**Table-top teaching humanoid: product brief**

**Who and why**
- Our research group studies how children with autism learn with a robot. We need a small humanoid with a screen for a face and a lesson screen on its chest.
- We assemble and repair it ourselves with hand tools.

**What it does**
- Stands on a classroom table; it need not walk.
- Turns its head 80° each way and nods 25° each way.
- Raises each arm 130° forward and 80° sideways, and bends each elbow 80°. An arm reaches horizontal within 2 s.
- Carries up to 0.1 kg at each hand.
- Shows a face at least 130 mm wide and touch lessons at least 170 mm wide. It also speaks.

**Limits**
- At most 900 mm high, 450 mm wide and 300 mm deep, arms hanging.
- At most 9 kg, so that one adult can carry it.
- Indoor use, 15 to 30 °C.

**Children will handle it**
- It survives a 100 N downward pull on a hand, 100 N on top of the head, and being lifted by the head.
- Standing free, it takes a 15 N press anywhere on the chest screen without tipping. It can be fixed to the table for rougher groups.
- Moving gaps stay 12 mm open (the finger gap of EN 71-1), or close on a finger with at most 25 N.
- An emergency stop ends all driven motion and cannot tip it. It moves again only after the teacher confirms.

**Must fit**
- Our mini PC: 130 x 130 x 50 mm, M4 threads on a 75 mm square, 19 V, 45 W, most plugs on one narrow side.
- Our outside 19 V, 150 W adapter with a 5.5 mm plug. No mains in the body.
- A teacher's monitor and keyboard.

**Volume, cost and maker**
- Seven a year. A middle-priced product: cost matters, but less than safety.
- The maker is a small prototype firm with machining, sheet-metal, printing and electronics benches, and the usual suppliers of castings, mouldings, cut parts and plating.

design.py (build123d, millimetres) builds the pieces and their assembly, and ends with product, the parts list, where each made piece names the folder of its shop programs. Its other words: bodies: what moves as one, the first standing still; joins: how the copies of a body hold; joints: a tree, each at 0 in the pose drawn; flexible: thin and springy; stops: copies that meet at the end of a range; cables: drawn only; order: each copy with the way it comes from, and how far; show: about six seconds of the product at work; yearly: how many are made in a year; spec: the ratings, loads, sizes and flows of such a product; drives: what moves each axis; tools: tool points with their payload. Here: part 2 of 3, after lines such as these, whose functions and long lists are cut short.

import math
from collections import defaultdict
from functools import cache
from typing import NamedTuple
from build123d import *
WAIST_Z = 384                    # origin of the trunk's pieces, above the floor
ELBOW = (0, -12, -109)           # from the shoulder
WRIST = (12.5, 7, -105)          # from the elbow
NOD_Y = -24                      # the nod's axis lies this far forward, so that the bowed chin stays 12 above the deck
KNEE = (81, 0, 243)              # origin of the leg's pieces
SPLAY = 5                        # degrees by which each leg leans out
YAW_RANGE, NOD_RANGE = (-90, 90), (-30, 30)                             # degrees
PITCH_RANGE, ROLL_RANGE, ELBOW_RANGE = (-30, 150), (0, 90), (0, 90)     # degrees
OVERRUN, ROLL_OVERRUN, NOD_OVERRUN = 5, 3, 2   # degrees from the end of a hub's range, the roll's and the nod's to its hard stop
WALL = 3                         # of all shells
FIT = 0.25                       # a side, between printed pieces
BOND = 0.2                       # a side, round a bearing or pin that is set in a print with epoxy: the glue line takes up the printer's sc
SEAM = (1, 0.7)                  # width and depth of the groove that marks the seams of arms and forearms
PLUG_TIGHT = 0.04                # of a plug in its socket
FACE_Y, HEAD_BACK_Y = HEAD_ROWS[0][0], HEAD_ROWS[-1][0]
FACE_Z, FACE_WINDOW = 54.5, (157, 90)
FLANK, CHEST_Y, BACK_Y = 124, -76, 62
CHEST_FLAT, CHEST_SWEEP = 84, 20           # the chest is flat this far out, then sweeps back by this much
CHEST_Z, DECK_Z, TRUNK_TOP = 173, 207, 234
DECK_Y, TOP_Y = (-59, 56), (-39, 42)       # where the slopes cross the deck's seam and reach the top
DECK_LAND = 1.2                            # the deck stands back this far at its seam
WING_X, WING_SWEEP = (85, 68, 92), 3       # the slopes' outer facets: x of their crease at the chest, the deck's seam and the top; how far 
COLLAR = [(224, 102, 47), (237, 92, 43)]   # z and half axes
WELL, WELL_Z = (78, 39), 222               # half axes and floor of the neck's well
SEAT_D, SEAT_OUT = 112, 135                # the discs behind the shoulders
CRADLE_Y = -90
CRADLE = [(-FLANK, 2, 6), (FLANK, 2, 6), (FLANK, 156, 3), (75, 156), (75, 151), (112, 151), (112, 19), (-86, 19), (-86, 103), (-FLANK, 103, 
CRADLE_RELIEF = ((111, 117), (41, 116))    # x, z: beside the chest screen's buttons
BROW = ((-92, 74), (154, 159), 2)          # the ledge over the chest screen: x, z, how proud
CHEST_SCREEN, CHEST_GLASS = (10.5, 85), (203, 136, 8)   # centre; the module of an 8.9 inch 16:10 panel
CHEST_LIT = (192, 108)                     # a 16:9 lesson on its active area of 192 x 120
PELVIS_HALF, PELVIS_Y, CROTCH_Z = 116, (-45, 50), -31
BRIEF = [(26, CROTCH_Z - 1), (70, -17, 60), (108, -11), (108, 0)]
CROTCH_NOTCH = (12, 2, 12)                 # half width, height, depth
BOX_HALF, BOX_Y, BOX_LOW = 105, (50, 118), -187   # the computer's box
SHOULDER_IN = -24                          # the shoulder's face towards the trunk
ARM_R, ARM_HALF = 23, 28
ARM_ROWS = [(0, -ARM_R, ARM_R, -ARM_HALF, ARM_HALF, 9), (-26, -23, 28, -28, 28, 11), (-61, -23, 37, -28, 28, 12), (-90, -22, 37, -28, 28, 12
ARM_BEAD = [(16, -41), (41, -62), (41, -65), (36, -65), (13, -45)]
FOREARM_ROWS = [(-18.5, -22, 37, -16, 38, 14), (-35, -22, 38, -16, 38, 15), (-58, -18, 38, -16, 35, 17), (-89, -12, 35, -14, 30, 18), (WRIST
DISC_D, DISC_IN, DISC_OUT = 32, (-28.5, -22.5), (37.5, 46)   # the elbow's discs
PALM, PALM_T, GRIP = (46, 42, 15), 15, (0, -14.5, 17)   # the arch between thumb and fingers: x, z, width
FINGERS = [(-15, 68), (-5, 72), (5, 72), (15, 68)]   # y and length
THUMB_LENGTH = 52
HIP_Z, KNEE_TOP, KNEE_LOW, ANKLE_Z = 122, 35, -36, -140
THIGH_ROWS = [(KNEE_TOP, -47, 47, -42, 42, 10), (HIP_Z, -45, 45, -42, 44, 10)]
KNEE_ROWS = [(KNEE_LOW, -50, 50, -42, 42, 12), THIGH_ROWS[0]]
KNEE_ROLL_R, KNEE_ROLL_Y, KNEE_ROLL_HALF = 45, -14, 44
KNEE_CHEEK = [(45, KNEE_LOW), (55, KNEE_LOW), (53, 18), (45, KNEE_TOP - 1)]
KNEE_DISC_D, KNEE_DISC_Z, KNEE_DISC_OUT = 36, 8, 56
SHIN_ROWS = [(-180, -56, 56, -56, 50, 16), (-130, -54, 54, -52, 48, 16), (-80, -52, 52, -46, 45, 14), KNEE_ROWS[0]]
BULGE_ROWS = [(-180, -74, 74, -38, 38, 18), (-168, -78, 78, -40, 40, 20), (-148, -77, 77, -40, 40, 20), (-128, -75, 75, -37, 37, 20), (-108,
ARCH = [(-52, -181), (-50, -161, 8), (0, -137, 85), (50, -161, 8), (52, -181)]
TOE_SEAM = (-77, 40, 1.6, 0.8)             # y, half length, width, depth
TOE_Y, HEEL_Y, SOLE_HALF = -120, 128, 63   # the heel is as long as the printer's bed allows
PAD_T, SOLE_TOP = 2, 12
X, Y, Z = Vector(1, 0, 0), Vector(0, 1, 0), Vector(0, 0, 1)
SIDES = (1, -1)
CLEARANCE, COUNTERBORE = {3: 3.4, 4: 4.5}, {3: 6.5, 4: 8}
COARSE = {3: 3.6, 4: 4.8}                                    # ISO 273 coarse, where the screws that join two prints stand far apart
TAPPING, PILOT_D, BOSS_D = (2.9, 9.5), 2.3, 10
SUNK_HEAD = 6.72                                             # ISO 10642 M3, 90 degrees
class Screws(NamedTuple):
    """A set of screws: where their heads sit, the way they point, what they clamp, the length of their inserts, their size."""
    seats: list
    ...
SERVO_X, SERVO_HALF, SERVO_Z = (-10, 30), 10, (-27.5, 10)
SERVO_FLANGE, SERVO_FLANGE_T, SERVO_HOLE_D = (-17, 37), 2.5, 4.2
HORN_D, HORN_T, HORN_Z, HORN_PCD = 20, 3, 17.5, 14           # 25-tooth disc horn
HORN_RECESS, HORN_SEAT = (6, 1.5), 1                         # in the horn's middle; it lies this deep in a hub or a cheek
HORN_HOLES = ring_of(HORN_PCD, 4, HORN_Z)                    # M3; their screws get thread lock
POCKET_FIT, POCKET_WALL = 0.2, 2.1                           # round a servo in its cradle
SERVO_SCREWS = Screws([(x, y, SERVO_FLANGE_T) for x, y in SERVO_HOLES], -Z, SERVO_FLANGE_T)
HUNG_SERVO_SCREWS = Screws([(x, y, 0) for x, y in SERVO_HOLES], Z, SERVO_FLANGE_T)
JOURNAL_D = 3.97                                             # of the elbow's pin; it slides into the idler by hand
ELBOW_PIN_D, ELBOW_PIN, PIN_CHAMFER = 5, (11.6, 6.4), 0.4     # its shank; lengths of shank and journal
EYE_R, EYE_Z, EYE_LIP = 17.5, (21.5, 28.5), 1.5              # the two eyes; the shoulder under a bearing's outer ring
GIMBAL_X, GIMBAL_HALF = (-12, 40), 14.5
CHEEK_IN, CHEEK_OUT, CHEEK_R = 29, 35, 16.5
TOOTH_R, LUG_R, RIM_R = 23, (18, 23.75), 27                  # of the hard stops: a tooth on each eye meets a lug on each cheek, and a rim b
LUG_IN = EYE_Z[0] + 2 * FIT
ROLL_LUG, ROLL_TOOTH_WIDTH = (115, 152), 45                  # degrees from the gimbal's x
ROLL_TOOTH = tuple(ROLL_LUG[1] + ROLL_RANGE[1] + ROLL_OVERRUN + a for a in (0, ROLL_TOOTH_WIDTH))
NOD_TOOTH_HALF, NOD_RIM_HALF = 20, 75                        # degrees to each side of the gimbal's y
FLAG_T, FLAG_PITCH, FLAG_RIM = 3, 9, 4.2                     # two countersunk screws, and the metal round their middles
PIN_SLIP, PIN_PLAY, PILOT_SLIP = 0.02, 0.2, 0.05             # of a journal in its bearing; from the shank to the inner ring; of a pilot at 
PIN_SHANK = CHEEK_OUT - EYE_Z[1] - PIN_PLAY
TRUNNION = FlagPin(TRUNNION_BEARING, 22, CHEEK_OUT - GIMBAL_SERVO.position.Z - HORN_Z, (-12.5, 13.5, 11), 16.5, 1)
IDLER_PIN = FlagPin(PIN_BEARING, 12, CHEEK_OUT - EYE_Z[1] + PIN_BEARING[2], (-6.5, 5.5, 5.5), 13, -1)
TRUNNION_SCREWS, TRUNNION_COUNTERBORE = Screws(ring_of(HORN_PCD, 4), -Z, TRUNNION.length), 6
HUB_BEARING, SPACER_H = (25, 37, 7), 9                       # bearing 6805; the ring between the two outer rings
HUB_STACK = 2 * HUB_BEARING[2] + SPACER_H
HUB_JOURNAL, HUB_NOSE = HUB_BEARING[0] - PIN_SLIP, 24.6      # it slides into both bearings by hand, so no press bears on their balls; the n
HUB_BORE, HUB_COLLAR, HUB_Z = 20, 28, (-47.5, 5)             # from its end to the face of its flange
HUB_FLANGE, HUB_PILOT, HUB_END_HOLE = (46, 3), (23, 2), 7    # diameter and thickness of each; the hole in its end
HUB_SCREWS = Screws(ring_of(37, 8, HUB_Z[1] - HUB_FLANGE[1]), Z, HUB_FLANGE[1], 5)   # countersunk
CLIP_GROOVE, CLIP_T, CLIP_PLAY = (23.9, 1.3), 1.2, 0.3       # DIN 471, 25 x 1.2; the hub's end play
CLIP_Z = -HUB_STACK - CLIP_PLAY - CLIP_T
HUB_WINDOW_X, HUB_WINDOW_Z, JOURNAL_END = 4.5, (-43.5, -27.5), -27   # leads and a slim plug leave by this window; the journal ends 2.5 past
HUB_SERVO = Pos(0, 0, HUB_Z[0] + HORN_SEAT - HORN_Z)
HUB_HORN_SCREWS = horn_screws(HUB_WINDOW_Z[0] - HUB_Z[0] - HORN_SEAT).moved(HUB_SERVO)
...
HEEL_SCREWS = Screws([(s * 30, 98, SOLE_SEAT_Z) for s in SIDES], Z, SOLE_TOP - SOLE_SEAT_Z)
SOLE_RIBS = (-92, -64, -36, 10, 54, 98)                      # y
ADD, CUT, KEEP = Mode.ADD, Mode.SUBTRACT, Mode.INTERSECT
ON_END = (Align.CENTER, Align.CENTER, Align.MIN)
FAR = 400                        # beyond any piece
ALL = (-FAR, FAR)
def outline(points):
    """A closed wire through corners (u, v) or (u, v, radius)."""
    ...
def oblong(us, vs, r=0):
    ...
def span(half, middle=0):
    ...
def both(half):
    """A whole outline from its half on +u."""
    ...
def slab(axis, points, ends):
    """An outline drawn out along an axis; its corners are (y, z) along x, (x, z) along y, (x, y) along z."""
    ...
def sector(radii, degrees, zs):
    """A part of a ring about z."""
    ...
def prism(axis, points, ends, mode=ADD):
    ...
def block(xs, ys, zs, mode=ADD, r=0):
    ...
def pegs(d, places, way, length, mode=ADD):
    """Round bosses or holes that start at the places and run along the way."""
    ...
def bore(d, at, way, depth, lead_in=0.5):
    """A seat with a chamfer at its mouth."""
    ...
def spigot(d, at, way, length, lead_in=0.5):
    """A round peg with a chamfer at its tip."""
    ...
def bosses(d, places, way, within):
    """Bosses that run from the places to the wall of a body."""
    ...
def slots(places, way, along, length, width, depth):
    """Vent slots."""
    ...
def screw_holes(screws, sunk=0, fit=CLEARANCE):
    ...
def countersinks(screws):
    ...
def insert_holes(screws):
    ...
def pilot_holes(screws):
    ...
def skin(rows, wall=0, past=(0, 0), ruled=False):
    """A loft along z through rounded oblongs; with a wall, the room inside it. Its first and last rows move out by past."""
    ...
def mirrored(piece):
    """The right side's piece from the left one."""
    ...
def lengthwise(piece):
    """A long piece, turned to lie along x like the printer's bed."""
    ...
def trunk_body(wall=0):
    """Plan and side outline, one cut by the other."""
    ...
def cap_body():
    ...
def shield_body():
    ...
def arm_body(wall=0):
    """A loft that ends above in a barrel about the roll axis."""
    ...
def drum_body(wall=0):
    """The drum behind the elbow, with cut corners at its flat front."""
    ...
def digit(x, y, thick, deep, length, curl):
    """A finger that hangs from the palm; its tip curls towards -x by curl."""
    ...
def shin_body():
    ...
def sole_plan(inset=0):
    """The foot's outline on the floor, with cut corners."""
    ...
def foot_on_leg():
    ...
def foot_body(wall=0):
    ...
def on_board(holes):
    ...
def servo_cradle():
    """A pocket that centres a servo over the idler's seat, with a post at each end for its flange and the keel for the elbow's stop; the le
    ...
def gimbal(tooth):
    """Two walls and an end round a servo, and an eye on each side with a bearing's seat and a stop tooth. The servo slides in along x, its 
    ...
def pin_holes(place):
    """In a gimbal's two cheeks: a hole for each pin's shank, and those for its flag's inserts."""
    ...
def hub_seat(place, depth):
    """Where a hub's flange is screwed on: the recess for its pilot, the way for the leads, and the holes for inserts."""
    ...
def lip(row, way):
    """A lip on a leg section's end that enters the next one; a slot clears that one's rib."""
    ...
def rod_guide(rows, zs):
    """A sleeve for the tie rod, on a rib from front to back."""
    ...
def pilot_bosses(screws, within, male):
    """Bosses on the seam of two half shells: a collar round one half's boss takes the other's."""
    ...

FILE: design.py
def make_neck_post():
    """Turntable, column and the fork in which the head nods; the origin is the head's."""
    base = NECK_HUB.position.Z + HUB_Z[1]
    lead_floor = FACE_LEAD_Z[0] - 2
    with BuildPart() as p:
        spigot(TURNTABLE[0], (0, 0, base), Z, TURNTABLE[1])
        block(span(CHEEK_OUT), span(FORK_HALF), (base, base + 9))
        radii, half, high = NECK_LUG
        add(sector(radii, span(half, 180), (base - high, base)))
        block(span(NECK_COLUMN[0]), span(NECK_COLUMN[1]), (base, NECK_COLUMN_TOP), r=4)
        block(span(FORK_IN), span(3), (base, NECK_COLUMN_TOP))
        for s in SIDES:
            prism("x", FORK_LEG, sorted((s * FORK_IN, s * CHEEK_OUT)))
            pegs(2 * CHEEK_R, [(s * CHEEK_IN, NOD_Y, 0)], s * X, CHEEK_OUT - CHEEK_IN)
            add(NOD * sector((CHEEK_R - 1, RIM_R), span(NOD_RIM_HALF, 90), sorted((s * LUG_IN, s * CHEEK_OUT))))
        pegs(2 * LUG_R[0], [(-CHEEK_IN, NOD_Y, 0)], X, 2 * CHEEK_IN, CUT)
        add(NOD * sector((CHEEK_R, LUG_R[1]), span(NOD_TOOTH_HALF + NOD_RANGE[1] + NOD_OVERRUN, 90), span(CHEEK_IN)), mode=CUT)   # the teeth run between two lugs
        pin_holes(NOD)
        hub_seat(NECK_HUB, NECK_COLUMN_TOP - base)
        block(NECK_CHANNEL, (-FAR, -3), (base + TURNTABLE[1], NECK_COLUMN_TOP + 1), CUT)
        prism("y", [(0, lead_floor - 7), (HUB_BORE / 2 + 2, lead_floor, 9), (FORK_IN, lead_floor), (FORK_IN, NECK_COLUMN_TOP + 1), (0, NECK_COLUMN_TOP + 1)], FACE_LEAD_SLOT, CUT)
        prism("x", oblong((FACE_LEAD_GROOVE[0], FAR), (lead_floor, lead_floor + FACE_LEAD_GROOVE[1]), 2), (FORK_IN, CHEEK_OUT), CUT)
    return p.part


# ================================================================ trunk
def make_trunk_front():
    xs, (low, high), proud = BROW
    with BuildPart() as p:
        add(trunk_body())
        prism("x", [(CHEST_Y + 2, low), (CHEST_Y - 0.2, low), (CHEST_Y - proud, low + proud), (CHEST_Y - proud, high), (CHEST_Y + 2, high)], xs)
        add(trunk_body(WALL), mode=CUT)
        block(ALL, (TRUNK_SPLIT_Y, FAR), ALL, CUT)
        block(ALL, ALL, (DECK_Z, FAR), CUT)
        block(FLOOR_OPENING[0], (FLOOR_OPENING[1][0], FAR), (-1, WALL + 1), CUT, r=6)
        prism("y", oblong(span(CHEST_DRIVER[0] / 2 + FIT, CHEST_SCREEN[0]), span(CHEST_DRIVER[1] / 2 + FIT, CHEST_SCREEN[1])), (-FAR, CHEST_Y + WALL + 1), CUT)
        for x, y, z in CRADLE_SCREWS.ends:
            block((math.copysign(108, x), math.copysign(FLANK - 2, x)), (y, y + 13), span(5, z))
        for x, y, z in BACK_SCREWS.ends:
            s = math.copysign(1, x)
            prism("z", [(x - 5 * s, y), (x - 5 * s, y - 11), (s * (FLANK - 1), y - 27), (s * (FLANK - 1), y)], span(5, z))
        bosses(BOSS_D, TRAY_SCREWS.ends, -Y, trunk_body(WALL / 2))
        pegs(BOSS_D + 4, WAIST_SCREWS.seats, -Z, 5)
        for s in SIDES:
            block(span(1.5, s * 84), (CHEST_Y + 2, TRUNK_SPLIT_Y - 3), (1, 9))   # floor ribs
            for t in SIDES:
                prism("y", [(s * x, z) for x, z in FLANK_RIB], sorted(t * y for y in FLANK_RIB_Y))
            pegs(SOCKET_D, [(s * (LEG * Pos(0, 0, ROD_Z[1])).position.X, 0, 0)], Z, WALL, CUT)
            drive = PITCH_DRIVE if s > 0 else Rot(0, 0, 180) * PITCH_DRIVE
            pegs(HOUSING_SPIGOT + 2 * FIT, [drive.position], -s * X, 6, CUT)
            screw_holes(HOUSING_SCREWS.moved(drive))
            screw_holes(DECK_SCREWS.moved(drive))
        pegs(6 + 2 * FIT, WAIST_PEGS, Z, WALL, CUT)
        screw_holes(WAIST_SCREWS, fit=COARSE)
        screw_holes(CHEST_SCREWS)
        screw_holes(CRADLE_SCREWS, sunk=FAR, fit=COARSE)   # a driver reaches them through the flanks' ribs
        insert_holes(TRAY_SCREWS)
        insert_holes(BACK_SCREWS)
    return p.part


def make_trunk_back():
    with BuildPart() as p:
        add(trunk_body())
        add(trunk_body(WALL), mode=CUT)
        block(ALL, (-FAR, TRUNK_SPLIT_Y), ALL, CUT)
        block(ALL, ALL, (DECK_Z, FAR), CUT)
        for s in SIDES:
            x = FLANK - WALL - FIT
            block((s * (x - LIP[0]), s * x), (TRUNK_SPLIT_Y - 4, TRUNK_SPLIT_Y + 1), (40, 90))
            add(slab("z", oblong(sorted((s * (x - LIP[0]), s * FLANK)), (TRUNK_SPLIT_Y, BACK_Y)), (40, 90)) & trunk_body(WALL / 2))
        for screws in (BACK_SCREWS, BACK_TOP_SCREWS):
            bosses(BOSS_D + 1, screws.ends, Y, trunk_body(WALL / 2))
            screw_holes(screws, sunk=20, fit=COARSE)
        for place in SPEAKERS:
            screws = SPEAKER_SCREWS.moved(place)
            bosses(BOSS_D - 2, screws.ends, Y, trunk_body(WALL / 2))
            pilot_holes(screws)
            slots([place.position + Vector(u, -1, 0) for u in range(-18, 19, 6)], Y, Z, 22, 2.5, 6)   # grille
        slots([(x, BACK_Y + 1, z) for x, z in BACK_VENTS], -Y, X, 56, 3, 6)
    return p.part


def make_top_deck():
    floor = WELL_Z - 6
    oval = lambda z, a, b: Pos(0, 0, z) * Wire([Edge.make_ellipse(a, b)])
    with BuildPart() as p:
        add(trunk_body())
        add(Solid.make_loft([oval(*row) for row in COLLAR]) & slab("x", [(-25, TRUNK_TOP - 2), (15, COLLAR[1][0] + 1), (60, COLLAR[1][0] + 1), (60, floor), (-25, floor)], ALL))
        add(trunk_body(WALL), mode=CUT)
        block(ALL, ALL, (-FAR, DECK_Z), CUT)
        y = DECK_Y[0] + DECK_LAND
        prism("z", both([(FLANK + 1, -FAR), (FLANK + 1, y + WING_SWEEP), (WING_X[1], y)]), ALL, CUT)
        add(Solid.extrude(Face(oval(floor, WELL[0] + WALL, WELL[1] + WALL)), Z * 30) & trunk_body(WALL / 2))
        add(Solid.extrude(Face(oval(WELL_Z, *WELL)), Z * 30), mode=CUT)
        for s in SIDES:
            screws = DECK_SCREWS.moved(PITCH_DRIVE if s > 0 else Rot(0, 0, 180) * PITCH_DRIVE)
            for x, y, z in screws.ends:
                block((x - 9 * s, x), span(6, y), (z - 6, DECK_Z + 1))
            add(slab("z", oblong(sorted((x - 10 * s, x + s)), span(abs(y) + 7)), (DECK_Z, FAR)) & trunk_body(WALL / 2))   # a beam ties both lugs to the roof
            insert_holes(screws)
        for x, y, z in BACK_TOP_SCREWS.ends:
            block(span(6, x), (y - 9, y), (z - 6, DECK_Z + 1))
            add(slab("z", oblong(span(6, x), (y - 9, y)), (DECK_Z, FAR)) & trunk_body(WALL / 2))
        insert_holes(BACK_TOP_SCREWS)
        y = DECK_Y[0] + 1.2 * WALL + FIT
        prism("x", [(y, DECK_Z - 4), (y + LIP[0], DECK_Z - 4), (y + LIP[0], DECK_Z + 4), (y, DECK_Z + 2)], span(WING_X[1] - 2))   # lip
        add(Solid.extrude(Face(oval(WELL_Z, *WELL)), Z * 30), mode=CUT)
        r, rim = TURNTABLE[0] / 2 + TURNTABLE_GAP, YAW_DRIVE.position.Z + HUB_Z[1] + TURNTABLE[1] - 1
        add(sector((r, r + 2.4), (0, 360), (WELL_Z - 1, rim)) & trunk_body(1))   # a ring round the turntable
        with Locations((0, 0, rim)):
            Cone(r + 1, r + 15, 10, align=ON_END, mode=CUT)   # a slope, up which the fork lifts a finger out of the well
        (inner, outer), half, high = NECK_LUG
        meets = 180 - YAW_RANGE[1] - OVERRUN - half
        for s in SIDES:
            add(sector((inner, outer + 1), sorted((s * (meets - 20), s * meets)), (WELL_Z, WELL_Z + high)))
        bore(HOUSING_SPIGOT + 2 * FIT, (0, 0, floor), Z, YAW_DRIVE.position.Z - floor)
        pegs(SEAT_LIP, [(0, 0, floor)], Z, 9, CUT)
        screw_holes(HOUSING_SCREWS.moved(YAW_DRIVE))
    return p.part


def make_screen_cradle():
    with BuildPart() as p:
        prism("y", CRADLE, (CRADLE_Y, CHEST_Y + CHEST_SWEEP - 2))
        chamfer(p.faces().sort_by(Axis.Y)[0].outer_wire().edges(), 1.2)
        add(trunk_body(-FIT), mode=CUT)
        block(CRADLE_RELIEF[0], (-FAR, CHEST_Y - 2), CRADLE_RELIEF[1], CUT)
        prism("y", oblong(span(CHEST_GLASS[0] / 2 + GLASS_GAP, CHEST_SCREEN[0]), span(CHEST_GLASS[1] / 2 + GLASS_GAP, CHEST_SCREEN[1])), (CHEST_Y - CHEST_GLASS[2] - GLASS_GAP, 0), CUT)
        for x, y, z in CRADLE_SCREWS.ends:
            block((math.copysign(108 - FIT, x), math.copysign(FLANK - 2 + FIT, x)), (y, 0), span(5 + FIT, z), CUT)
        insert_holes(CRADLE_SCREWS)
    return p.part


def make_tray():
    with BuildPart() as p:
        prism("y", oblong(span(TRAY_HALF), TRAY_Z, 6), (TRAY_Y, TRAY_Y + WALL))
        pegs(BOSS_D, TRAY_SCREWS.ends, Y, TRAY_SCREWS.grip)
        screw_holes(TRAY_SCREWS, fit=COARSE)
        slots([(x, TRAY_Y, TRAY_Z[1] - 7) for x in range(-70, 3, 16)], Y, Z, 5, 2, WALL)   # for cable ties
        for x, _, z in CHEST_SCREWS.seats:
            prism("y", oblong(span(4, x), span(7, z + math.copysign(3.5, z - CHEST_SCREEN[1])), 3), ALL, CUT)   # a key reaches the chest screen's screws
        for name, holes, window in (("board", BOARD_HOLES, (60, 44)), ("converter", CONVERTER_HOLES, (38, 40)), ("amplifier", AMPLIFIER_HOLES, (22, 14))):
            screws = on_board(holes).moved(ON_TRAY[name])
            pegs(BOSS_D - 2, screws.ends, -Y, STANDOFF + 1)
            insert_holes(screws)
            add(ON_TRAY[name] * slab("z", oblong(span(window[0] / 2), span(window[1] / 2), 5), (-20, 0)), mode=CUT)
    return p.part


def hub_housing(near_post):
    """Holds two hub bearings in one bore. The servo hangs on two posts, and is screwed tight once its horn is bolted to the hub."""
    top, low = HUB_SERVO.position.Z + SERVO_FLANGE_T, -HUB_STACK - WALL
    near, clear, bend = SERVO_X[0] - FIT, -HOUSING_LIP / 2 - 0.75, HUB_Z[0] + 1
    block(HOUSING_X, span(HOUSING_HALF), HOUSING_Z, r=6)
    spigot(HOUSING_SPIGOT, (0, 0, HOUSING_Z[1]), Z, -HOUSING_Z[1])
    pegs(HOUSING_BARREL, [(0, 0, low)], Z, HOUSING_Z[0] - low)
    prism("y", [(0, HOUSING_Z[0]), (HOUSING_X[1], HOUSING_Z[0]), (HOUSING_X[1], top), (SERVO_X[1] + FIT, top), (SERVO_X[1] + FIT, low), (0, low)], span(SERVO_HALF + 2))
    prism("y", [(near_post, HOUSING_Z[0]), (clear, HOUSING_Z[0]), (clear, bend), (near, bend + clear - near), (near, top), (HOUSING_X[0] + 5, top), (near_post, bend)], span(SERVO_HALF + 2))
    pegs(HOUSING_LIP, [(0, 0, 0)], -Z, -low, CUT)
    bore(HUB_BEARING[1] + 2 * BOND, (0, 0, 0), -Z, HUB_STACK)
    insert_holes(HOUSING_SCREWS)
    pilot_holes(HUNG_SERVO_SCREWS.moved(HUB_SERVO))


def make_drive_housing():
    with BuildPart() as p:
        hub_housing(HOUSING_X[0])
    return p.part


def make_neck_housing():
    """A drive housing with a room between its posts, and a floor on which the head's leads lie in a coil."""
    with BuildPart() as p:
        hub_housing(-HOUSING_X[1])
        pegs(2 * COIL_ROOM, [(0, 0, COIL_FLOOR)], Z, -COIL_FLOOR - HUB_STACK - WALL, CUT)
        add(sector((HOUSING_LIP / 2, COIL_ROOM + 1), (0, 360), (COIL_FLOOR - RIB, COIL_FLOOR)))
        slots([(COIL_R[1] + u, -12, COIL_FLOOR) for u in (-6, 3)], -Z, Y, 4, 2, RIB)   # for the tie at the coil's outer end
    return p.part


def make_hub():
    """Pilot, flange, collar, journal with the circlip's groove, and a nose with a window for the leads; the horn lies in its end."""
    with BuildPart() as p:
        spigot(HUB_PILOT[0], (0, 0, HUB_Z[1]), Z, HUB_PILOT[1], PIN_CHAMFER)
        pegs(HUB_FLANGE[0], [(0, 0, HUB_Z[1])], -Z, HUB_FLANGE[1])
        pegs(HUB_COLLAR, [(0, 0, 0)], Z, HUB_Z[1])
        spigot(HUB_JOURNAL, (0, 0, 0), -Z, -JOURNAL_END, (HUB_JOURNAL - HUB_NOSE) / 2)
        spigot(HUB_NOSE, (0, 0, JOURNAL_END), -Z, JOURNAL_END - HUB_Z[0])
        add(sector((CLIP_GROOVE[0] / 2, HUB_COLLAR), (0, 360), (CLIP_Z, CLIP_Z + CLIP_GROOVE[1])), mode=CUT)
        bore(HUB_BORE, (0, 0, HUB_Z[1] + HUB_PILOT[1]), -Z, HUB_Z[1] + HUB_PILOT[1] - HUB_WINDOW_Z[0])
        pegs(HORN_D + PILOT_SLIP, [(0, 0, HUB_Z[0])], Z, HORN_SEAT, CUT)
        pegs(HUB_END_HOLE, [(0, 0, HUB_Z[0])], Z, HUB_WINDOW_Z[0] - HUB_Z[0], CUT)
        block((HUB_WINDOW_X, FAR), ALL, HUB_WINDOW_Z, CUT)
        screw_holes(HUB_HORN_SCREWS)
        countersinks(HUB_SCREWS)
    return p.part


def make_bearing_spacer():
    with BuildPart() as p:
        spigot(HUB_BEARING[1] - FIT, (0, 0, 0), Z, SPACER_H, 0.3)
        pegs(SEAT_LIP, [(0, 0, 0)], Z, SPACER_H, CUT)
    return p.part


def make_shoulder_seat():
    low = FLANK - PITCH_DRIVE.position.X
    with BuildPart() as p:
        pegs(SEAT_D, [(0, 0, low)], Z, SEAT_OUT - FLANK)
        chamfer(p.edges().filter_by(GeomType.CIRCLE).sort_by(Axis.Z)[-1], 4)
        bore(FLANGE_D + 1.5, (0, 0, low + SEAT_OUT - FLANK), -Z, low + SEAT_OUT - FLANK - SEAT_RECESS_Z)
        bore(HOUSING_SPIGOT + 2 * FIT, (0, 0, low), Z, -low)
        pegs(SEAT_LIP, [(0, 0, low)], Z, 20, CUT)
        pegs(HUB_FLANGE[0] + 1, [(0, 0, HUB_Z[1] - HUB_FLANGE[1] - 0.5)], Z, 20, CUT)
        (inner, outer), half, high = SHOULDER_LUG
        add(sector((inner - 2 * FIT, outer + 2 * FIT), span(PITCH_RANGE[1] - SHOULDER_LUG_AT + OVERRUN + half), (SEAT_RECESS_Z - high, SEAT_RECESS_Z + 1)), mode=CUT)
        screw_holes(HOUSING_SCREWS, sunk=5)
        screw_holes(DECK_SCREWS, sunk=5)
    return p.part


def make_pelvis():
    legs = [Pos(0, 0, -WAIST_Z) * Pos(s * KNEE[0], *KNEE[1:]) * Rot(0, -s * SPLAY, 0) for s in SIDES]
    z, x0, x1, y0, y1, r = THIGH_ROWS[-1]
    with BuildPart() as p:
        block(span(PELVIS_HALF), PELVIS_Y, (CROTCH_Z, 0), r=10)
        room = slab("z", oblong(span(PELVIS_HALF - WALL), (PELVIS_Y[0] + WALL, PELVIS_Y[1] - WALL), 7), (CROTCH_Z + WALL, 1))
        for s, leg in zip(SIDES, legs):
            add(leg * slab("z", oblong(sorted((s * (x0 - FIT), s * FAR)), ALL), (0, HIP_Z)), mode=CUT)
            room -= leg * slab("z", oblong(sorted((s * (x0 - WALL), s * FAR)), ALL), (0, HIP_Z + ROD_PLATE))
        add(room, mode=CUT)
        prism("y", both(BRIEF), (PELVIS_Y[0] - 2, y0 - FIT))
        block(span(0.6), (-FAR, PELVIS_Y[0] - 1.2), ALL, CUT)
        half, high, deep = CROTCH_NOTCH
        prism("x", [(PELVIS_Y[0] - 3, CROTCH_Z + high), (PELVIS_Y[0] + deep, CROTCH_Z - 0.5), (PELVIS_Y[0] - 3, CROTCH_Z - 4)], span(half), CUT)
        ring = lambda inset: slab("z", oblong((x0 + inset, x1 - inset), (y0 + inset, y1 - inset), r - inset), (HIP_Z - LIP[1], HIP_Z + 1))
        for leg in legs:
            add(leg * (ring(WALL + 2 * FIT) - ring(WALL + 2 * FIT + LIP[0]) - slab("z", oblong(span(RIB / 2 + FIT), ALL), ALL)))
            add(leg * Solid.make_cylinder(ROD_D / 2 + 0.3, FAR), mode=CUT)
        pegs(BOSS_D + 2, WAIST_SCREWS.ends, -Z, 14)
        pegs(BOSS_D, WAIST_PEGS, -Z, 17)
        for at in WAIST_PEGS:
            spigot(6, at, Z, WALL)
        upper = BOX_SCREWS._replace(seats=BOX_SCREWS.seats[::2])
        for x, y, z in upper.ends:
            block(span(6, x), (y - 10, y - 1), (z - 8, 0))
        block(CABLE_PORT[0], (PELVIS_Y[1] - WALL - 1, FAR), (CABLE_PORT[1][0], 1), CUT)
        insert_holes(WAIST_SCREWS)
        insert_holes(upper)
    return p.part


def box_plan(inset=0, bay=True):
    half, r = BOX_HALF - inset, 10 - inset
    (low, high), x = span(BAY_HALF + inset, MONITOR_PORT[1]), BAY_X + inset
    return oblong(span(half), (BOX_LOW + inset, -inset), r) + bay * [(-half, high, r), (x, high, 4 + inset), (x, low, 4 + inset), (-half, low, r)]

def make_computer_box():
    rim = LID_SCREWS.ends[0].Y
    with BuildPart() as p:
        prism("y", box_plan(bay=False), (BOX_Y[0], BOX_Y[0] + WALL))
        prism("y", box_plan(), (BOX_Y[0] + WALL, BOX_Y[1] - WALL))
        prism("y", box_plan(WALL), (BOX_Y[0] + WALL, BOX_Y[1]), CUT)
        pegs(BOSS_D + 3, LID_SCREWS.ends, -Y, rim - BOX_Y[0] - 1)
        pegs(BOSS_D + 2, PC_SCREWS.ends, -Y, 4)
        pegs(BOSS_D, BOX_SCREWS.seats, -Y, 4)
        for x, y, z in PC_SCREWS.ends:
            block((x, math.copysign(BOX_HALF - 1, x)), (y - 4, y), span(RIB / 2, z))   # ribs
        for x, y, z in BOX_SCREWS.seats[::2]:
            block(span(BOSS_D / 2, x), (y - 4, y), (z, -1))
        screw_holes(PC_SCREWS)
        screw_holes(BOX_SCREWS)
        insert_holes(LID_SCREWS)
        prism("y", oblong(*CABLE_PORT), (0, BOX_Y[0] + WALL), CUT)
        slots([(0, BOX_Y[0], z) for z in LOUVRES], Y, X, 60, 2, WALL)
        slots([(x, BOX_Y[0] + 31, BOX_LOW) for x in range(-56, 57, 8)], Z, Y, 40, 3, WALL)   # intake
        prism("x", oblong(*(span(size / 2, at) for size, at in zip(PORT_WINDOW, MONITOR_PORT)), 4), (BAY_X, BAY_X + WALL), CUT)
        pegs(PANEL_THREAD + 2 * FIT, [INLET.position, FUSE.position], -X, WALL, CUT)
        pegs(STOP_D + 2 * FIT, [STOP.position], -Z, WALL, CUT)
        add(SWITCH * slab("z", oblong(span(SWITCH_BODY[0] / 2 + 0.1), span(SWITCH_BODY[1] / 2 + 0.1)), (-WALL, 0)), mode=CUT)
    return p.part


def make_box_lid():
    rim = BOX_Y[1] - WALL
    with BuildPart() as p:
        prism("y", box_plan(), (rim, BOX_Y[1]))
        chamfer(p.faces().sort_by(Axis.Y)[-1].edges(), 1)
        prism("y", box_plan(WALL + FIT), (rim - 3, rim))
        prism("y", box_plan(WALL + FIT + LIP[0]), (rim - 3, rim), CUT)
        pegs(BOSS_D, LID_SCREWS.ends, Y, 7)
        screw_holes(LID_SCREWS, sunk=5, fit=COARSE)
        slots([(x, BOX_Y[1], z) for x in (-31, 31) for z in range(-120, -29, 8)], -Y, X, 52, 3.5, WALL)   # exhaust
    return p.part


# ================================================================ arm
def over_trunnion(out, ys):
    """The outline of the roll trunnion's flag, grown by out."""
    return slab("y", [(-x, z, r) for x, z, r in TRUNNION.flag(out)], ys)


@cache
def make_left_shoulder_yoke():
    """A flange for the hub, the two cheeks between which the arm rolls, and on each cheek the lug that stops it."""
    inner = SHOULDER_HUB.position.X + HUB_Z[1]
    with BuildPart() as p:
        add(shield_body())
        block(ALL, span(CHEEK_IN), ALL, CUT)
        add(over_trunnion(2 * FIT, (CHEEK_OUT, FAR)), mode=CUT)
        spigot(FLANGE_D, (SHOULDER_IN, 0, 0), -X, SHOULDER_IN - inner)
        radii, half, high = SHOULDER_LUG
        add(SHOULDER_HUB * sector(radii, span(half, SHOULDER_LUG_AT), (HUB_Z[1] - high, HUB_Z[1] + 1)))
        add(slab("y", BRIDGE, span(CHEEK_IN)) - Solid.make_cylinder(LUG_R[1], 2 * FAR, Plane((0, -FAR, 0), z_dir=Y)))
        for s in SIDES:
            prism("y", CHEEK, sorted((s * CHEEK_IN, s * CHEEK_OUT)))
            add(ROLL * sector((LUG_R[0], RIM_R), ROLL_LUG, sorted((s * LUG_IN, s * CHEEK_IN))))
        pin_holes(ROLL)
        hub_seat(SHOULDER_HUB, SHOULDER_IN - inner + 3)
        pegs(COUNTERBORE[3] + 0.5, DECK_SCREWS.moved(SHOULDER_HUB).seats, X, SHOULDER_IN - SHOULDER_HUB.position.X - 1.5, CUT)   # under the cap: the deck's screws come out through these
        for at, depth in zip(CAP_SCREWS.ends, (8, CHEEK_OUT - CHEEK_IN + 2)):
            pegs(PILOT_D, [at], -Y, depth, CUT)
    return p.part


@cache
def make_left_shoulder_cap():
    pocket = [(x + FIT, z + math.copysign(FIT, z) - 9 * (z < 0), *r) for x, z, *r in CHEEK]
    flags = CHEEK_OUT + FLAG_T + 2 * POCKET_FIT
    with BuildPart() as p:
        add(cap_body())
        prism("y", CAP_ROOM, span(CHEEK_IN), CUT)
        prism("y", pocket, (-CHEEK_OUT - FIT, CHEEK_OUT), CUT)
        for pin in (TRUNNION, IDLER_PIN):
            (nose, _, _), _, (_, tail, _), (_, half, r) = pin.flag(2 * POCKET_FIT)
            room = [(-30, -30), (-nose, -30), (-nose, half, r), (-pin.reach, tail + 0.5), (-30, tail + 0.5)]
            prism("y", room, sorted((pin.side * CHEEK_IN, pin.side * flags)), CUT)   # for the pins' flags
        add(shield_body() & over_trunnion(FIT, (flags, FAR)))   # a tab covers the rest of the trunnion
        screw_holes(CAP_SCREWS, sunk=14)
    return p.part


@cache
def make_left_arm_frame():
    """The roll's gimbal and the elbow servo's cradle, on a spine."""
    top, low = -GIMBAL_X[1], ELBOW[2] + SERVO_FLANGE[1]
    x, root = ELBOW_SERVO.position.X, top - SPINE_GUSSET
    with BuildPart() as p:
        add(ROLL * gimbal(ROLL_TOOTH))
        add(ELBOW_SERVO * servo_cradle())
        side = [(-EYE_Z[0], top + 2), (EYE_Z[0], top + 2), (EYE_Z[0], top), (10, root), (10, low + 6), (0, low - 1), (-EYE_Z[0], low - 1)]
        front = [(2 - GIMBAL_HALF, top + 2), (GIMBAL_HALF - 2, top + 2), (GIMBAL_HALF - 2, top), (SPINE_HALF, root), (x + 30, low + 1), (x + 30, low - 1), (x, low - 1), (x, low + 1), (-SPINE_HALF, low + 4), (-SPINE_HALF, root), (2 - GIMBAL_HALF, top)]
        add(slab("x", side, ALL) & slab("y", front, ALL))
        for s in SIDES:
            pegs(BOSS_D + 2 * FIT, [(s * (SPINE_HALF - 1), y, z) for _, y, z in ARM_SCREWS.seats], s * X, 30, CUT)
        screw_holes(ARM_SCREWS)
    return p.part


@cache
def arm_shell():
    """The upper arm's cover before it is split."""
    gap = Pos(ELBOW) * Rot(0, ELBOW_GAP_TILT, 0) * Pos(-Vector(ELBOW)) * slab("x", ELBOW_GAP, span(60))
    with BuildPart() as p:
        add(arm_body())
        add(skin(ARM_ROWS, -1.2) & slab("y", ARM_BEAD, ALL))
        add(arm_body(WALL), mode=CUT)
        add([gap, Pos(ELBOW) * slab("x", ELBOW_RELIEF, ALL)], mode=CUT)
        for s in SIDES:
            block(span(SEAM[0] / 2, ARM_SPLIT_X), (s * (ARM_HALF - SEAM[1]), s * FAR), ALL, CUT)
        add(arm_body(WALL / 2) & Pos(ELBOW) * (slab("z", oblong(ALL, (DRUM_MOUTH[0], FAR)), (-FAR, WALL)) - slab("x", ELBOW_RELIEF, ALL)))   # a shelf ties the drum to the walls
        add(drum_body() - Pos(ELBOW) * slab("z", oblong(ALL, (-FAR, DRUM_MOUTH[0])), (DRUM_MOUTH[1], FAR)))
        add(drum_body(WALL), mode=CUT)
        for s in SIDES:
            ends = sorted((s * (EYE_Z[0] - 2 * FIT), s * FAR))
            pegs(2 * LUG_R[0], [(0, ends[0], 0)], Y, ends[1] - ends[0], CUT)
            add(ROLL * sector((EYE_R - 1, RIM_R), (ROLL_LUG[0] - 5, ROLL_TOOTH[0]), ends), mode=CUT)   # for the stop's lug and tooth
            block((0, FAR), ends, (-TOOTH_R * math.cos(math.radians(ROLL_TOOTH[1])) - 2 * FIT, FAR), CUT)
    return p.part


@cache
def make_left_arm_inner():
    with BuildPart() as p:
        add(arm_shell())
        block((ARM_SPLIT_X, FAR), ALL, ALL, CUT)
        block((-FAR, 0), span(ARM_LEAD_SLOT / 2, ARM_LEAD_Y), (-5, FAR), CUT)   # the leads pass here over the whole roll
        pegs(HORN_D + 1.5, [(-30, *ELBOW[1:])], X, 20, CUT)
        add(Pos(ELBOW) * Rot(-40, 0, 0) * slab("x", oblong(span(HORN_D / 2 + 0.7), (-30, 0)), (-30, -10)), mode=CUT)
        bosses(BOSS_D, [(1 - SPINE_HALF, y, z) for _, y, z in ARM_SCREWS.seats], -X, arm_body(WALL / 2))
        screw_holes(ARM_SCREWS, sunk=30)
        pilot_bosses(ARM_LOW_SCREWS, drum_body(WALL / 2), male=False)
    return p.part


@cache
def make_left_arm_outer():
    with BuildPart() as p:
        add(arm_shell())
        block((-FAR, ARM_SPLIT_X), ALL, ALL, CUT)
        pegs(BOSS_D + 2, [(30, *ELBOW[1:])], X, 20, CUT)
        pegs(2.5, [(ARM_EYELET[0], -40, ARM_EYELET[1])], Y, 20, CUT)
        bosses(BOSS_D, ARM_SCREWS.ends, X, arm_body(WALL / 2))
        insert_holes(ARM_SCREWS)
        pilot_bosses(ARM_LOW_SCREWS, drum_body(WALL / 2), male=True)
    return p.part


def forearm_half(side, disc):
    """One side of the forearm's shell, with the disc on which it hangs."""
    top, face, back = FOREARM_ROWS[0][0], disc[side > 0], disc[side < 0]
    add(skin(FOREARM_ROWS))
    _, x0, x1, y0, y1, r = FOREARM_ROWS[0]
    rim = [slab("z", oblong((x0 + k, x1 - k), (y0 + k, y1 - k), r - k), (top, 0)) for k in (0, WALL)]
    add((rim[0] - rim[1]) & slab("x", FOREARM_RIM, ALL))
    add(slab("x", FOREARM_RIM, sorted((back, back - side))) & slab("z", oblong(ALL, FOREARM_STRAP), ALL))
    prism("y", [(back, 0), (back + STRAP_T[side] * side, 0), (back + STRAP_T[side] * side, top - 2), (back - 1.5 * side, top - 20), (back - STRAP_ROOT * side, top - 20), (back - STRAP_ROOT * side, top), (back, top)], FOREARM_STRAP)
    add(skin(FOREARM_ROWS, WALL, past=(1, 0)) & slab("z", oblong(ALL, ALL), (WRIST[2] + WRIST_FLOOR, 0)), mode=CUT)
    add(slab("z", oblong(ALL, ALL), (FOREARM_SHELF_Z - WALL, FOREARM_SHELF_Z)) & skin(FOREARM_ROWS, WALL / 2))
    block(sorted((back - STRAP_ROOT * side, back)), FOREARM_STRAP, (FOREARM_RIM[0][1], FOREARM_RIM[1][1]))
    spigot(DISC_D, (back, 0, 0), side * X, abs(face - back), 1)
    block((FOREARM_SPLIT_X, -side * FAR), ALL, ALL, CUT)


@cache
def make_left_forearm_inner():
    with BuildPart() as p:
        forearm_half(-1, DISC_IN)
        bore(HORN_D + 2 * POCKET_FIT, (DISC_IN[1], 0, 0), -X, HORN_SEAT, 0.3)
        countersinks(ELBOW_SCREWS.moved(Pos(-Vector(ELBOW)) * ELBOW_SERVO))
        pilot_bosses(FOREARM_SCREWS, skin(FOREARM_ROWS, WALL / 2), male=False)
        for at in FOREARM_PEGS:
            spigot(FOREARM_PEG[0], at, X, FOREARM_PEG[1])
    return p.part


@cache
def make_left_forearm_outer():
    (inner, outer), half, high = WRIST_LUG
    with BuildPart() as p:
        forearm_half(1, DISC_OUT)
        add(slab("z", oblong(span(SEAM[0] / 2, FOREARM_SPLIT_X), (-FAR, 0)), ALL) - skin(FOREARM_ROWS, SEAM[1], past=(1, 1)), mode=CUT)
        spigot(BOSS_D, (DISC_OUT[0], 0, 0), -X, DISC_OUT[0] - ELBOW_PIN_X)
        bore(ELBOW_PIN_D + 2 * BOND, (ELBOW_PIN_X, 0, 0), X, ELBOW_PIN[0], 0.3)
        pegs(BOSS_D + 3, FOREARM_SCREWS.ends[:1], X, 3, CUT)   # the other half's collar enters the shelf
        pilot_bosses(FOREARM_SCREWS, skin(FOREARM_ROWS, WALL / 2), male=True)
        pegs(FOREARM_PEG[0] + 2 * FIT, FOREARM_PEGS, X, FOREARM_PEG[1] + 2 * FIT, CUT)
        bore(WRIST_SPIGOT[0] + 2 * FIT, WRIST, Z, WRIST_SPIGOT[1])
        pegs(CLEARANCE[4], [WRIST], Z, WRIST_FLOOR, CUT)
        with BuildSketch(Plane(Vector(WRIST) + Z * WRIST_NUT_Z)):
            RegularPolygon(3.5 + 0.15, 6, major_radius=False)
        extrude(amount=WRIST_FLOOR, mode=CUT)
        add(Pos(WRIST) * sector((inner - 2 * FIT, outer + 2 * FIT), span(WRIST_RANGE + half + 0.5), (0, high + 1)), mode=CUT)
    return p.part


def make_hand():
    """Four fingers and an opposed thumb; the origin is the middle of the wrist."""
    top = WRIST_SPIGOT[1] - NYLON_T
    with BuildPart() as p:
        add(skin([(z, *span(PALM[0] / 2 - k, 0.5), *span(PALM[1] / 2 - k), PALM[2] - k) for z, k in ((-PALM_T, 3), (-PALM_T / 2, 0), (-WRIST_GAP, 0))], ruled=True))
        pegs(GRIP[2], [(GRIP[0], -FAR, GRIP[1])], Y, 2 * FAR, CUT)
        for y, length in FINGERS:
            add(digit(16 - abs(y) / 15, y, 15, 9.2, length, 4))
        add(digit(-15, 0, 12.5, 20, THUMB_LENGTH, 0))
        spigot(WRIST_SPIGOT[0], (0, 0, -WRIST_GAP), Z, top + WRIST_GAP)
        add(sector(WRIST_LUG[0], span(WRIST_LUG[1]), (-WRIST_GAP, WRIST_LUG[2])))
        pegs(4 + 2 * FIT, [(0, 0, top)], -Z, HAND_FLOOR, CUT)
        pegs(9.6, [(0, 0, top - HAND_FLOOR)], -Z, PALM_T, CUT)
    return p.part


def flag_pin(pin):
    """Flag, shank and journal."""
    prism("z", pin.flag(), (0, FLAG_T))
    pegs(pin.shank, [(0, 0, 0)], -Z, PIN_SHANK)
    spigot(pin.bearing[0] - PIN_SLIP, (0, 0, 0), -Z, pin.length, PIN_CHAMFER)
    countersinks(pin.screws)


def make_idler_pin():
    with BuildPart() as p:
        flag_pin(IDLER_PIN)
    return p.part


def make_trunnion():
    """The axle on the horn's side: a pilot centres the horn on it, and four screws hold it there."""
    with BuildPart() as p:
        flag_pin(TRUNNION)
        spigot(HORN_RECESS[0] - PILOT_SLIP, (0, 0, -TRUNNION.length), -Z, HORN_SEAT, PIN_CHAMFER)
        screw_holes(TRUNNION_SCREWS)
        pegs(TRUNNION_COUNTERBORE, TRUNNION_SCREWS.seats, Z, FLAG_T, CUT)
    return p.part


def make_elbow_pin():
    """Bonded into the forearm, free in the idler; the origin is at the step."""
    with BuildPart() as p:
        spigot(ELBOW_PIN_D, (0, 0, 0), Z, ELBOW_PIN[0], PIN_CHAMFER)
        spigot(JOURNAL_D, (0, 0, 0), -Z, ELBOW_PIN[1], PIN_CHAMFER)
    return p.part


def make_right_shoulder_yoke():
    return mirrored(make_left_shoulder_yoke())


def make_right_shoulder_cap():
    return mirrored(make_left_shoulder_cap())


def make_right_arm_frame():
    return mirrored(make_left_arm_frame())


def make_right_arm_inner():
    return mirrored(make_left_arm_inner())


def make_right_arm_outer():
    return mirrored(make_left_arm_outer())


def make_right_forearm_inner():
    return mirrored(make_left_forearm_inner())


def make_right_forearm_outer():
    return mirrored(make_left_forearm_outer())


# ================================================================ leg
THIGH_SCREWS = Screws([(0, BOX_Y[0] + 6, THIGH_BOSS_Z)], -Y)


def make_thigh():
    front = THIGH_ROWS[0][3]
    with BuildPart() as p:
        add(skin(THIGH_ROWS))
        add(skin(THIGH_ROWS, WALL, past=(1, 1)), mode=CUT)
        add(Solid.make_loft([Pos(0, y, 0) * (Plane.XZ * outline(both([(36 - k, KNEE_TOP + 3 + k, 8 - k), (34 - k, HIP_Z - 16 - k, 12 - k)]))) for y, k in ((front + 0.3, 0), (front - 1.2, 5))]))
        rod_guide(THIGH_ROWS, (KNEE_TOP, HIP_Z))
        pegs(BOSS_D + 2, THIGH_SCREWS.ends, -Y, 10)
        insert_holes(THIGH_SCREWS)
    return p.part


def make_knee():
    within = slab("z", oblong(ALL, (-FAR, -20)), (KNEE_LOW, KNEE_TOP))
    roll = lambda wall: Solid.revolve(Face(outline(both([(KNEE_ROLL_HALF - wall, 0), (KNEE_ROLL_HALF - wall, KNEE_ROLL_R - wall - 4), (KNEE_ROLL_HALF - 10, KNEE_ROLL_R - wall)]))), 360, Axis.X)
    with BuildPart() as p:
        add(skin(KNEE_ROWS))
        add(Pos(0, KNEE_ROLL_Y, 0) * roll(0) & within)
        add(slab("y", both(KNEE_CHEEK), span(29)) & slab("x", oblong(span(28), (KNEE_LOW - 9, KNEE_TOP - 2), 8), ALL))
        for s in SIDES:
            spigot(KNEE_DISC_D, (0, 0, KNEE_DISC_Z), s * X, KNEE_DISC_OUT, 1.5)
        add(skin(KNEE_ROWS, WALL, past=(1, 1)), mode=CUT)
        add(Pos(0, KNEE_ROLL_Y, 0) * roll(WALL) & slab("z", oblong(span(KNEE_ROLL_HALF - 8), (-FAR, -20)), (KNEE_LOW + 7, KNEE_TOP - 6)), mode=CUT)
        lip(KNEE_ROWS[0], -1)
        lip(KNEE_ROWS[1], 1)
    return p.part


def make_shin():
    floor = (ANKLE_Z, ANKLE_Z + 4)
    with BuildPart() as p:
        add(shin_body())
        add(skin(SHIN_ROWS, WALL, past=(1, 1)), mode=CUT)
        add(skin(BULGE_ROWS, WALL, past=(1, -WALL)), mode=CUT)
        prism("y", ARCH, (-FAR, -42), CUT)
        for rows in (SHIN_ROWS, BULGE_ROWS):
            add(skin(rows, WALL / 2) & slab("z", oblong(ALL, ALL), floor))
        rod_guide(SHIN_ROWS, (floor[1] - 1, KNEE_LOW))
        pegs(8 + 2 * FIT, ANKLE_PEGS, Z, 5, CUT)
    return p.part


@cache
def shoe():
    leg = foot_on_leg()
    with BuildPart() as p:
        add(foot_body())
        y, half, width, depth = TOE_SEAM
        add(slab("z", oblong(span(half), span(width / 2, y)), ALL) - foot_body(depth), mode=CUT)
        add(foot_body(WALL), mode=CUT)
        for screws in (TOE_SCREWS, HEEL_SCREWS):
            bosses(BOSS_D, screws.ends, Z, foot_body(WALL / 2))
        for x, y, z in TOE_SCREWS.ends[1::2]:
            add(slab("z", oblong(sorted((x, math.copysign(FAR, x))), span(RIB, y)), (z, FAR)) & foot_body(WALL / 2))   # webs tie the tallest bosses to the wall
        for screws in (TOE_SCREWS, HEEL_SCREWS):
            insert_holes(screws)
        up = (leg * Pos(Z)).position - leg.position
        for at in ANKLE_PEGS:
            spigot(8, (leg * Pos(at)).position - up, up, 5)
        pegs(ROD_D + 0.6, [leg.position], -up, FAR, CUT)
    return p.part


def make_left_foot():
    return lengthwise(shoe())


def make_right_foot():
    return lengthwise(mirrored(shoe()))


def make_sole():
    floor, inset = PAD_T + 2.4, 4 + WALL + 2 * FIT
    with BuildPart() as p:
        prism("z", sole_plan(), (PAD_T, SOLE_TOP))
        chamfer(p.faces().sort_by(Axis.Z)[-1].edges(), 2)
        add(slab("z", sole_plan(inset), (SOLE_TOP, SOLE_TOP + 2)) & slab("z", oblong(ALL, (TOE_Y + 20, HEEL_Y - 15)), ALL))
        prism("z", sole_plan(inset + LIP[0]), (floor, FAR), CUT)
        for y in SOLE_RIBS:
            add(slab("z", oblong(ALL, span(RIB / 2, y)), (floor, BALLAST_Z)) & slab("z", sole_plan(inset), ALL))
        for places, top in ((TOE_SCREWS.seats + ANCHORS, BALLAST_Z), (HEEL_SCREWS.seats, SOLE_TOP)):
            pegs(BOSS_D + 3, [(x, y, floor) for x, y, _ in places], Z, top - floor)
        pegs(ANCHOR[0] + 1, ANCHORS, Z, SOLE_TOP, CUT)
        for screws in (TOE_SCREWS, HEEL_SCREWS):
            screw_holes(screws, sunk=5, fit=COARSE)
    return lengthwise(p.part)


def make_ballast():
    toe = [corner for corner in sole_plan(BALLAST_INSET) if corner[0] > 0 and corner[1] < 0]
    with BuildPart() as p:
        prism("z", both([*toe, (SOLE_HALF - BALLAST_INSET, BALLAST_END, 5)]), (0, BALLAST_T))
        pegs(CLEARANCE[3], [(x, y, 0) for x, y, _ in TOE_SCREWS.seats], Z, BALLAST_T, CUT)
        pegs(ANCHOR[0], ANCHORS, Z, BALLAST_T, CUT)
    return p.part


def make_sole_pad():
    with BuildPart() as p:
        prism("z", sole_plan(1), (0, PAD_T))
        pegs(COUNTERBORE[3], [(x, y, 0) for x, y, _ in TOE_SCREWS.seats + HEEL_SCREWS.seats + ANCHORS], Z, PAD_T, CUT)
    return p.part


def make_servo_board():
    with BuildPart() as p:
        block(span(BOARD[0] / 2), span(BOARD[1] / 2), (0, BOARD_T), r=BOARD_CORNER)
        pegs(3.2, [(u, v, 0) for u, v in BOARD_HOLES], Z, BOARD_T, CUT)
    return p.part


# ================================================================ bought units
@cache
def make_servo():
    with BuildPart() as p:
        block(SERVO_X, span(SERVO_HALF), SERVO_Z, r=1.5)
        block(SERVO_FLANGE, span(SERVO_HALF), (0, SERVO_FLANGE_T), r=3)
        pegs(13, [(0, 0, SERVO_Z[1])], Z, 2.5)
        pegs(6, [(0, 0, 4)], Z, 10, CUT)
        pegs(SERVO_HOLE_D, SERVO_SCREWS.ends, Z, SERVO_FLANGE_T, CUT)
    return p.part


@cache
def make_servo_horn():
    # Output spline and disc horn are drawn as one
    with BuildPart() as p:
        pegs(5.9, [(0, 0, 4.1)], Z, 10)
        pegs(9, [(0, 0, 12.6)], Z, 2)
        pegs(HORN_D, [(0, 0, HORN_Z)], -Z, HORN_T)
        pegs(3, HORN_HOLES, -Z, HORN_T, CUT)
        pegs(HORN_RECESS[0], [(0, 0, HORN_Z)], -Z, HORN_RECESS[1], CUT)
    return p.part


def socket(kind, place):
    a, b, depth = PLUG_NOSE[kind]
    add(place * (Solid.make_cylinder(a / 2, depth, Plane((0, 0, -depth))) if kind == "DC" else slab("z", oblong(span(a / 2), span(b / 2)), (-depth, 0))), mode=CUT)


def make_plug(kind, length=PLUG_LENGTH):
    (a, b, depth), (w, t) = PLUG_NOSE[kind], PLUG_BODY[kind]
    with BuildPart() as p:
        block(span(w / 2), span(t / 2), (0, length), r=3)
        if kind == "DC":
            pegs(a + PLUG_TIGHT, [(0, 0, 0)], -Z, depth)
        else:
            block(span(a / 2), span(b / 2 + PLUG_TIGHT / 2), (-depth, 0))
    return p.part


def make_face_display():
    """Board with four ears, sockets and the panel's frame; the origin is the head's."""
    _, y, z = FACE_BOARD_AT
    with BuildPart() as p:
        prism("y", oblong(span(FACE_GLASS[0] / 2), span(FACE_GLASS[1] / 2, z)), (y - FACE_GLASS[2], y))
        prism("y", oblong(span(FACE_BOARD[0] / 2), span(FACE_BOARD[1] / 2, z)), (y, y + FACE_BOARD[2]))
        for x in {at[0] for at in FACE_SCREWS.seats}:
            prism("y", oblong(span(4, x), span(61.5, z), 3.5), (y, y + FACE_BOARD[2]))
        block((FACE_BOARD[0] / 2 - 12, FACE_BOARD[0] / 2), (y + 1, -35), (46, 87))
        block((-12, 12), (y + 1, y + 3.5), span(9, z))
        for kind, place in zip(("Video", "USB"), FACE_SOCKETS):
            socket(kind, place)
        screw_holes(FACE_SCREWS)
        add(Pos(0, FACE_Y + WALL, FACE_Z) * make_panel(FACE_LIT), mode=CUT)
    return p.part


def make_panel(lit):
    # The lit area of a display, drawn as a part of that unit
    with BuildPart() as p:
        block(span(lit[0] / 2), (0, 2), span(lit[1] / 2))
    return p.part


CHEST_PANEL = Pos(CHEST_SCREEN[0], CHEST_Y - CHEST_GLASS[2], CHEST_SCREEN[1] + 3)


def make_chest_display():
    """The origin is the trunk's."""
    x, z = CHEST_SCREEN
    with BuildPart() as p:
        prism("y", oblong(span(CHEST_GLASS[0] / 2, x), span(CHEST_GLASS[1] / 2, z), 2), (CHEST_Y - CHEST_GLASS[2], CHEST_Y))
        block(span(CHEST_DRIVER[0] / 2, x), (CHEST_Y, CHEST_Y + CHEST_DRIVER[2]), span(CHEST_DRIVER[1] / 2, z))
        for kind, place in zip(("Video", "USB"), CHEST_SOCKETS):
            socket(kind, place)
        pegs(3, CHEST_SCREWS.ends, -Y, 4.5, CUT)
        add(CHEST_PANEL * make_panel([side + 2 * PANE_ROOM for side in CHEST_LIT]), mode=CUT)
    return p.part


def make_computer():
    """The origin is the trunk's."""
    _, y, z = PC_AT
    with BuildPart() as p:
        prism("y", oblong(span(PC[0] / 2), span(PC[2] / 2, z), 10), (y, y + PC[1]))
        for kind, place in PC_SOCKETS.values():
            socket(kind, place)
        for kind, dy, dz in (("Video", 0, 11), ("USB", -5, -11), ("USB", 5, -11)):
            socket(kind, Plane((-PC[0] / 2, MONITOR_PORT[0] + dy, MONITOR_PORT[1] + dz), x_dir=Z, z_dir=-X).location)
        slots([(0, y + PC[1], z + dz) for dz in range(-40, 41, 10)], -Y, X, 90, 4, 1.5)
        pegs(4, PC_SCREWS.ends, Y, 8, CUT)
    return p.part


def make_converter():
    with BuildPart() as p:
        block(span(CONVERTER[0] / 2), span(CONVERTER[1] / 2), (0, BOARD_T))
        pegs(3.2, [(u, v, 0) for u, v in CONVERTER_HOLES], Z, BOARD_T, CUT)
        for s in SIDES:
            block((s * 18, s * 21), span(17), (BOARD_T, 24))
            for v in range(-16, 17, 4):
                block((s * 21, s * 30), span(0.8, v), (BOARD_T, 24))
            block(span(6), span(4, s * CONVERTER_OUT[0][1]), (BOARD_T, TERMINAL_H))
        pegs(20, [(0, 0, BOARD_T)], Z, 14)
        pegs(8, [(u, v, BOARD_T) for u in (-12, 12) for v in (-13, 13)], Z, 16)
    return p.part


def make_amplifier():
    with BuildPart() as p:
        block(span(AMPLIFIER[0] / 2), span(AMPLIFIER[1] / 2), (0, BOARD_T))
        pegs(3.2, [(u, v, 0) for u, v in AMPLIFIER_HOLES], Z, BOARD_T, CUT)
        for u, v in [*AMPLIFIER_OUT, (0, -6)]:
            block(span(5 if v < 0 else 3.5, u), span(3, v), (BOARD_T, 7))
    return p.part


def make_speaker():
    """A boxed loudspeaker; it faces -z."""
    with BuildPart() as p:
        block(span(SPEAKER[0] / 2), span(SPEAKER[1] / 2), (0, SPEAKER[2]), r=3)
        z = SPEAKER_SCREWS.ends[0].Z
        block(span(36), span(5), (z, z + SPEAKER_EAR_T), r=3)
        block(span(21), span(12), (0, 1.5), CUT, r=11)
        screw_holes(SPEAKER_SCREWS)
    return p.part


def make_stop_button():
    # Drawn released, with its knob and body as one
    with BuildPart() as p:
        pegs(STOP_D, [(0, 0, 0)], -Z, 12)
        pegs(14, [(0, 0, 0)], -Z, STOP_DEPTH - 6)
        for s in SIDES:
            block(span(0.4, 4 * s), span(2.4), (-STOP_DEPTH, 7 - STOP_DEPTH))
        pegs(22, [(0, 0, 0)], Z, 5)
        pegs(12, [(0, 0, 5)], Z, 5)
        spigot(30, (0, 0, 10), Z, 9, 3)
    return p.part


def make_inlet():
    with BuildPart() as p:
        pegs(14, [(0, 0, 0)], Z, 2)
        pegs(PANEL_THREAD, [(0, 0, 0)], -Z, 10)
        pegs(9, [(0, 0, 0)], -Z, 13)
        pegs(5.6, [(0, 0, 2)], -Z, 9, CUT)
        pegs(2.5, [(0, 0, 0)], -Z, 8)
    return p.part

def make_fuse_holder():
    with BuildPart() as p:
        spigot(15, (0, 0, 0), Z, 8, 1)
        pegs(PANEL_THREAD, [(0, 0, 0)], -Z, 10)
        pegs(10, [(0, 0, 0)], -Z, 23)
        block(span(2), span(0.4), (-27, -22))
    return p.part


def make_switch():
    # Drawn with its rocker and body as one
    with BuildPart() as p:
        block(span(SWITCH_BODY[0] / 2), span(SWITCH_BODY[1] / 2), (-11, 0))
        block(span(10.5), span(7.5), (0, 2))
        prism("y", [(-8.3, 2), (8.3, 2), (8.3, 5), (-8.3, 3)], span(5))
        for s in SIDES:
            block(span(0.4, 3.5 * s), span(2.4), (-17, -11))
            prism("y", [(s * 9, -WALL), (s * 10.1, -WALL), (s * 9, -9)], span(3))
    return p.part


# ================================================================ standard parts
def make_cap_screw(d, length):
    head, key = {3: (5.5, 2.5), 4: (7, 3)}[d]
    with BuildPart() as p:
        pegs(head, [(0, 0, 0)], Z, d)
        pegs(d, [(0, 0, 0)], -Z, length)
        with BuildSketch(Plane.XY.offset(d)):
            RegularPolygon(key / 2, 6, major_radius=False)
        extrude(amount=-0.55 * d, mode=CUT)
    return p.part


def make_sunk_screw(length):
    """M3; the origin is on top of its head."""
    with BuildPart() as p:
        with Locations(Plane((0, 0, 0), z_dir=-Z)):
            Cone(SUNK_HEAD / 2, 1.5, (SUNK_HEAD - 3) / 2, align=ON_END)
        pegs(3, [(0, 0, 0)], -Z, length)
        with BuildSketch():
            RegularPolygon(1, 6, major_radius=False)
        extrude(amount=-1.3, mode=CUT)
    return p.part


def make_tapping_screw():
    d, length = TAPPING
    with BuildPart() as p:
        spigot(5.5, (0, 0, 0), Z, 2.4, 1)
        pegs(d, [(0, 0, 0)], -Z, length - 2.3)
        with Locations(Plane((0, 0, 2.3 - length), z_dir=-Z)):
            Cone(d / 2, 0.3, 2.3, align=ON_END)
        block(span(1.4), span(0.35), (1.2, 3), CUT)
        block(span(0.35), span(1.4), (1.2, 3), CUT)
    return p.part


def make_ring(inside, outside, zs):
    with BuildPart() as p:
        pegs(outside, [(0, 0, zs[0])], Z, zs[1] - zs[0])
        if inside:
            pegs(inside, [(0, 0, zs[0])], Z, zs[1] - zs[0], CUT)
    return p.part


def make_bearing_ring(sizes, outer):
    # Balls, cage and shields are drawn as part of the rings
    d, out, width = sizes
    between = d + 0.32 * (out - d)
    return make_ring(between + 0.1, out, (0, width)) if outer else make_ring(d, between, (0, width))


def make_circlip():
    """DIN 471, as it sits in its groove; the lugs look along +x."""
    r = CLIP_GROOVE[0] / 2
    with BuildPart() as p:
        pegs(2 * r + 4.6, [(-0.7, 0, 0)], Z, CLIP_T)
        add(sector((r - 1, r + 4.4), span(24), (0, CLIP_T)))
        pegs(2 * r, [(0, 0, 0)], Z, CLIP_T, CUT)
        block((0, FAR), span(1.2), ALL, CUT)
        pegs(2, [(r + 1.9, y, 0) for y in (-3.4, 3.4)], Z, CLIP_T, CUT)
    return p.part


def make_nut(d, flats, high, collar=0):
    with BuildPart() as p:
        with BuildSketch():
            RegularPolygon(flats / 2, 6, major_radius=False)
        extrude(amount=high)
        if collar:
            pegs(0.94 * flats, [(0, 0, high)], Z, collar)
        pegs(d, [(0, 0, 0)], Z, high + collar, CUT)
    return p.part


# ================================================================ putting it together
PLACES, BODIES = defaultdict(list), defaultdict(list, trunk=[])
ORDER, JOINS, JOINTS, DRIVES, TOOLS, STOPS, CABLES = [], [], [], [], [], [], []
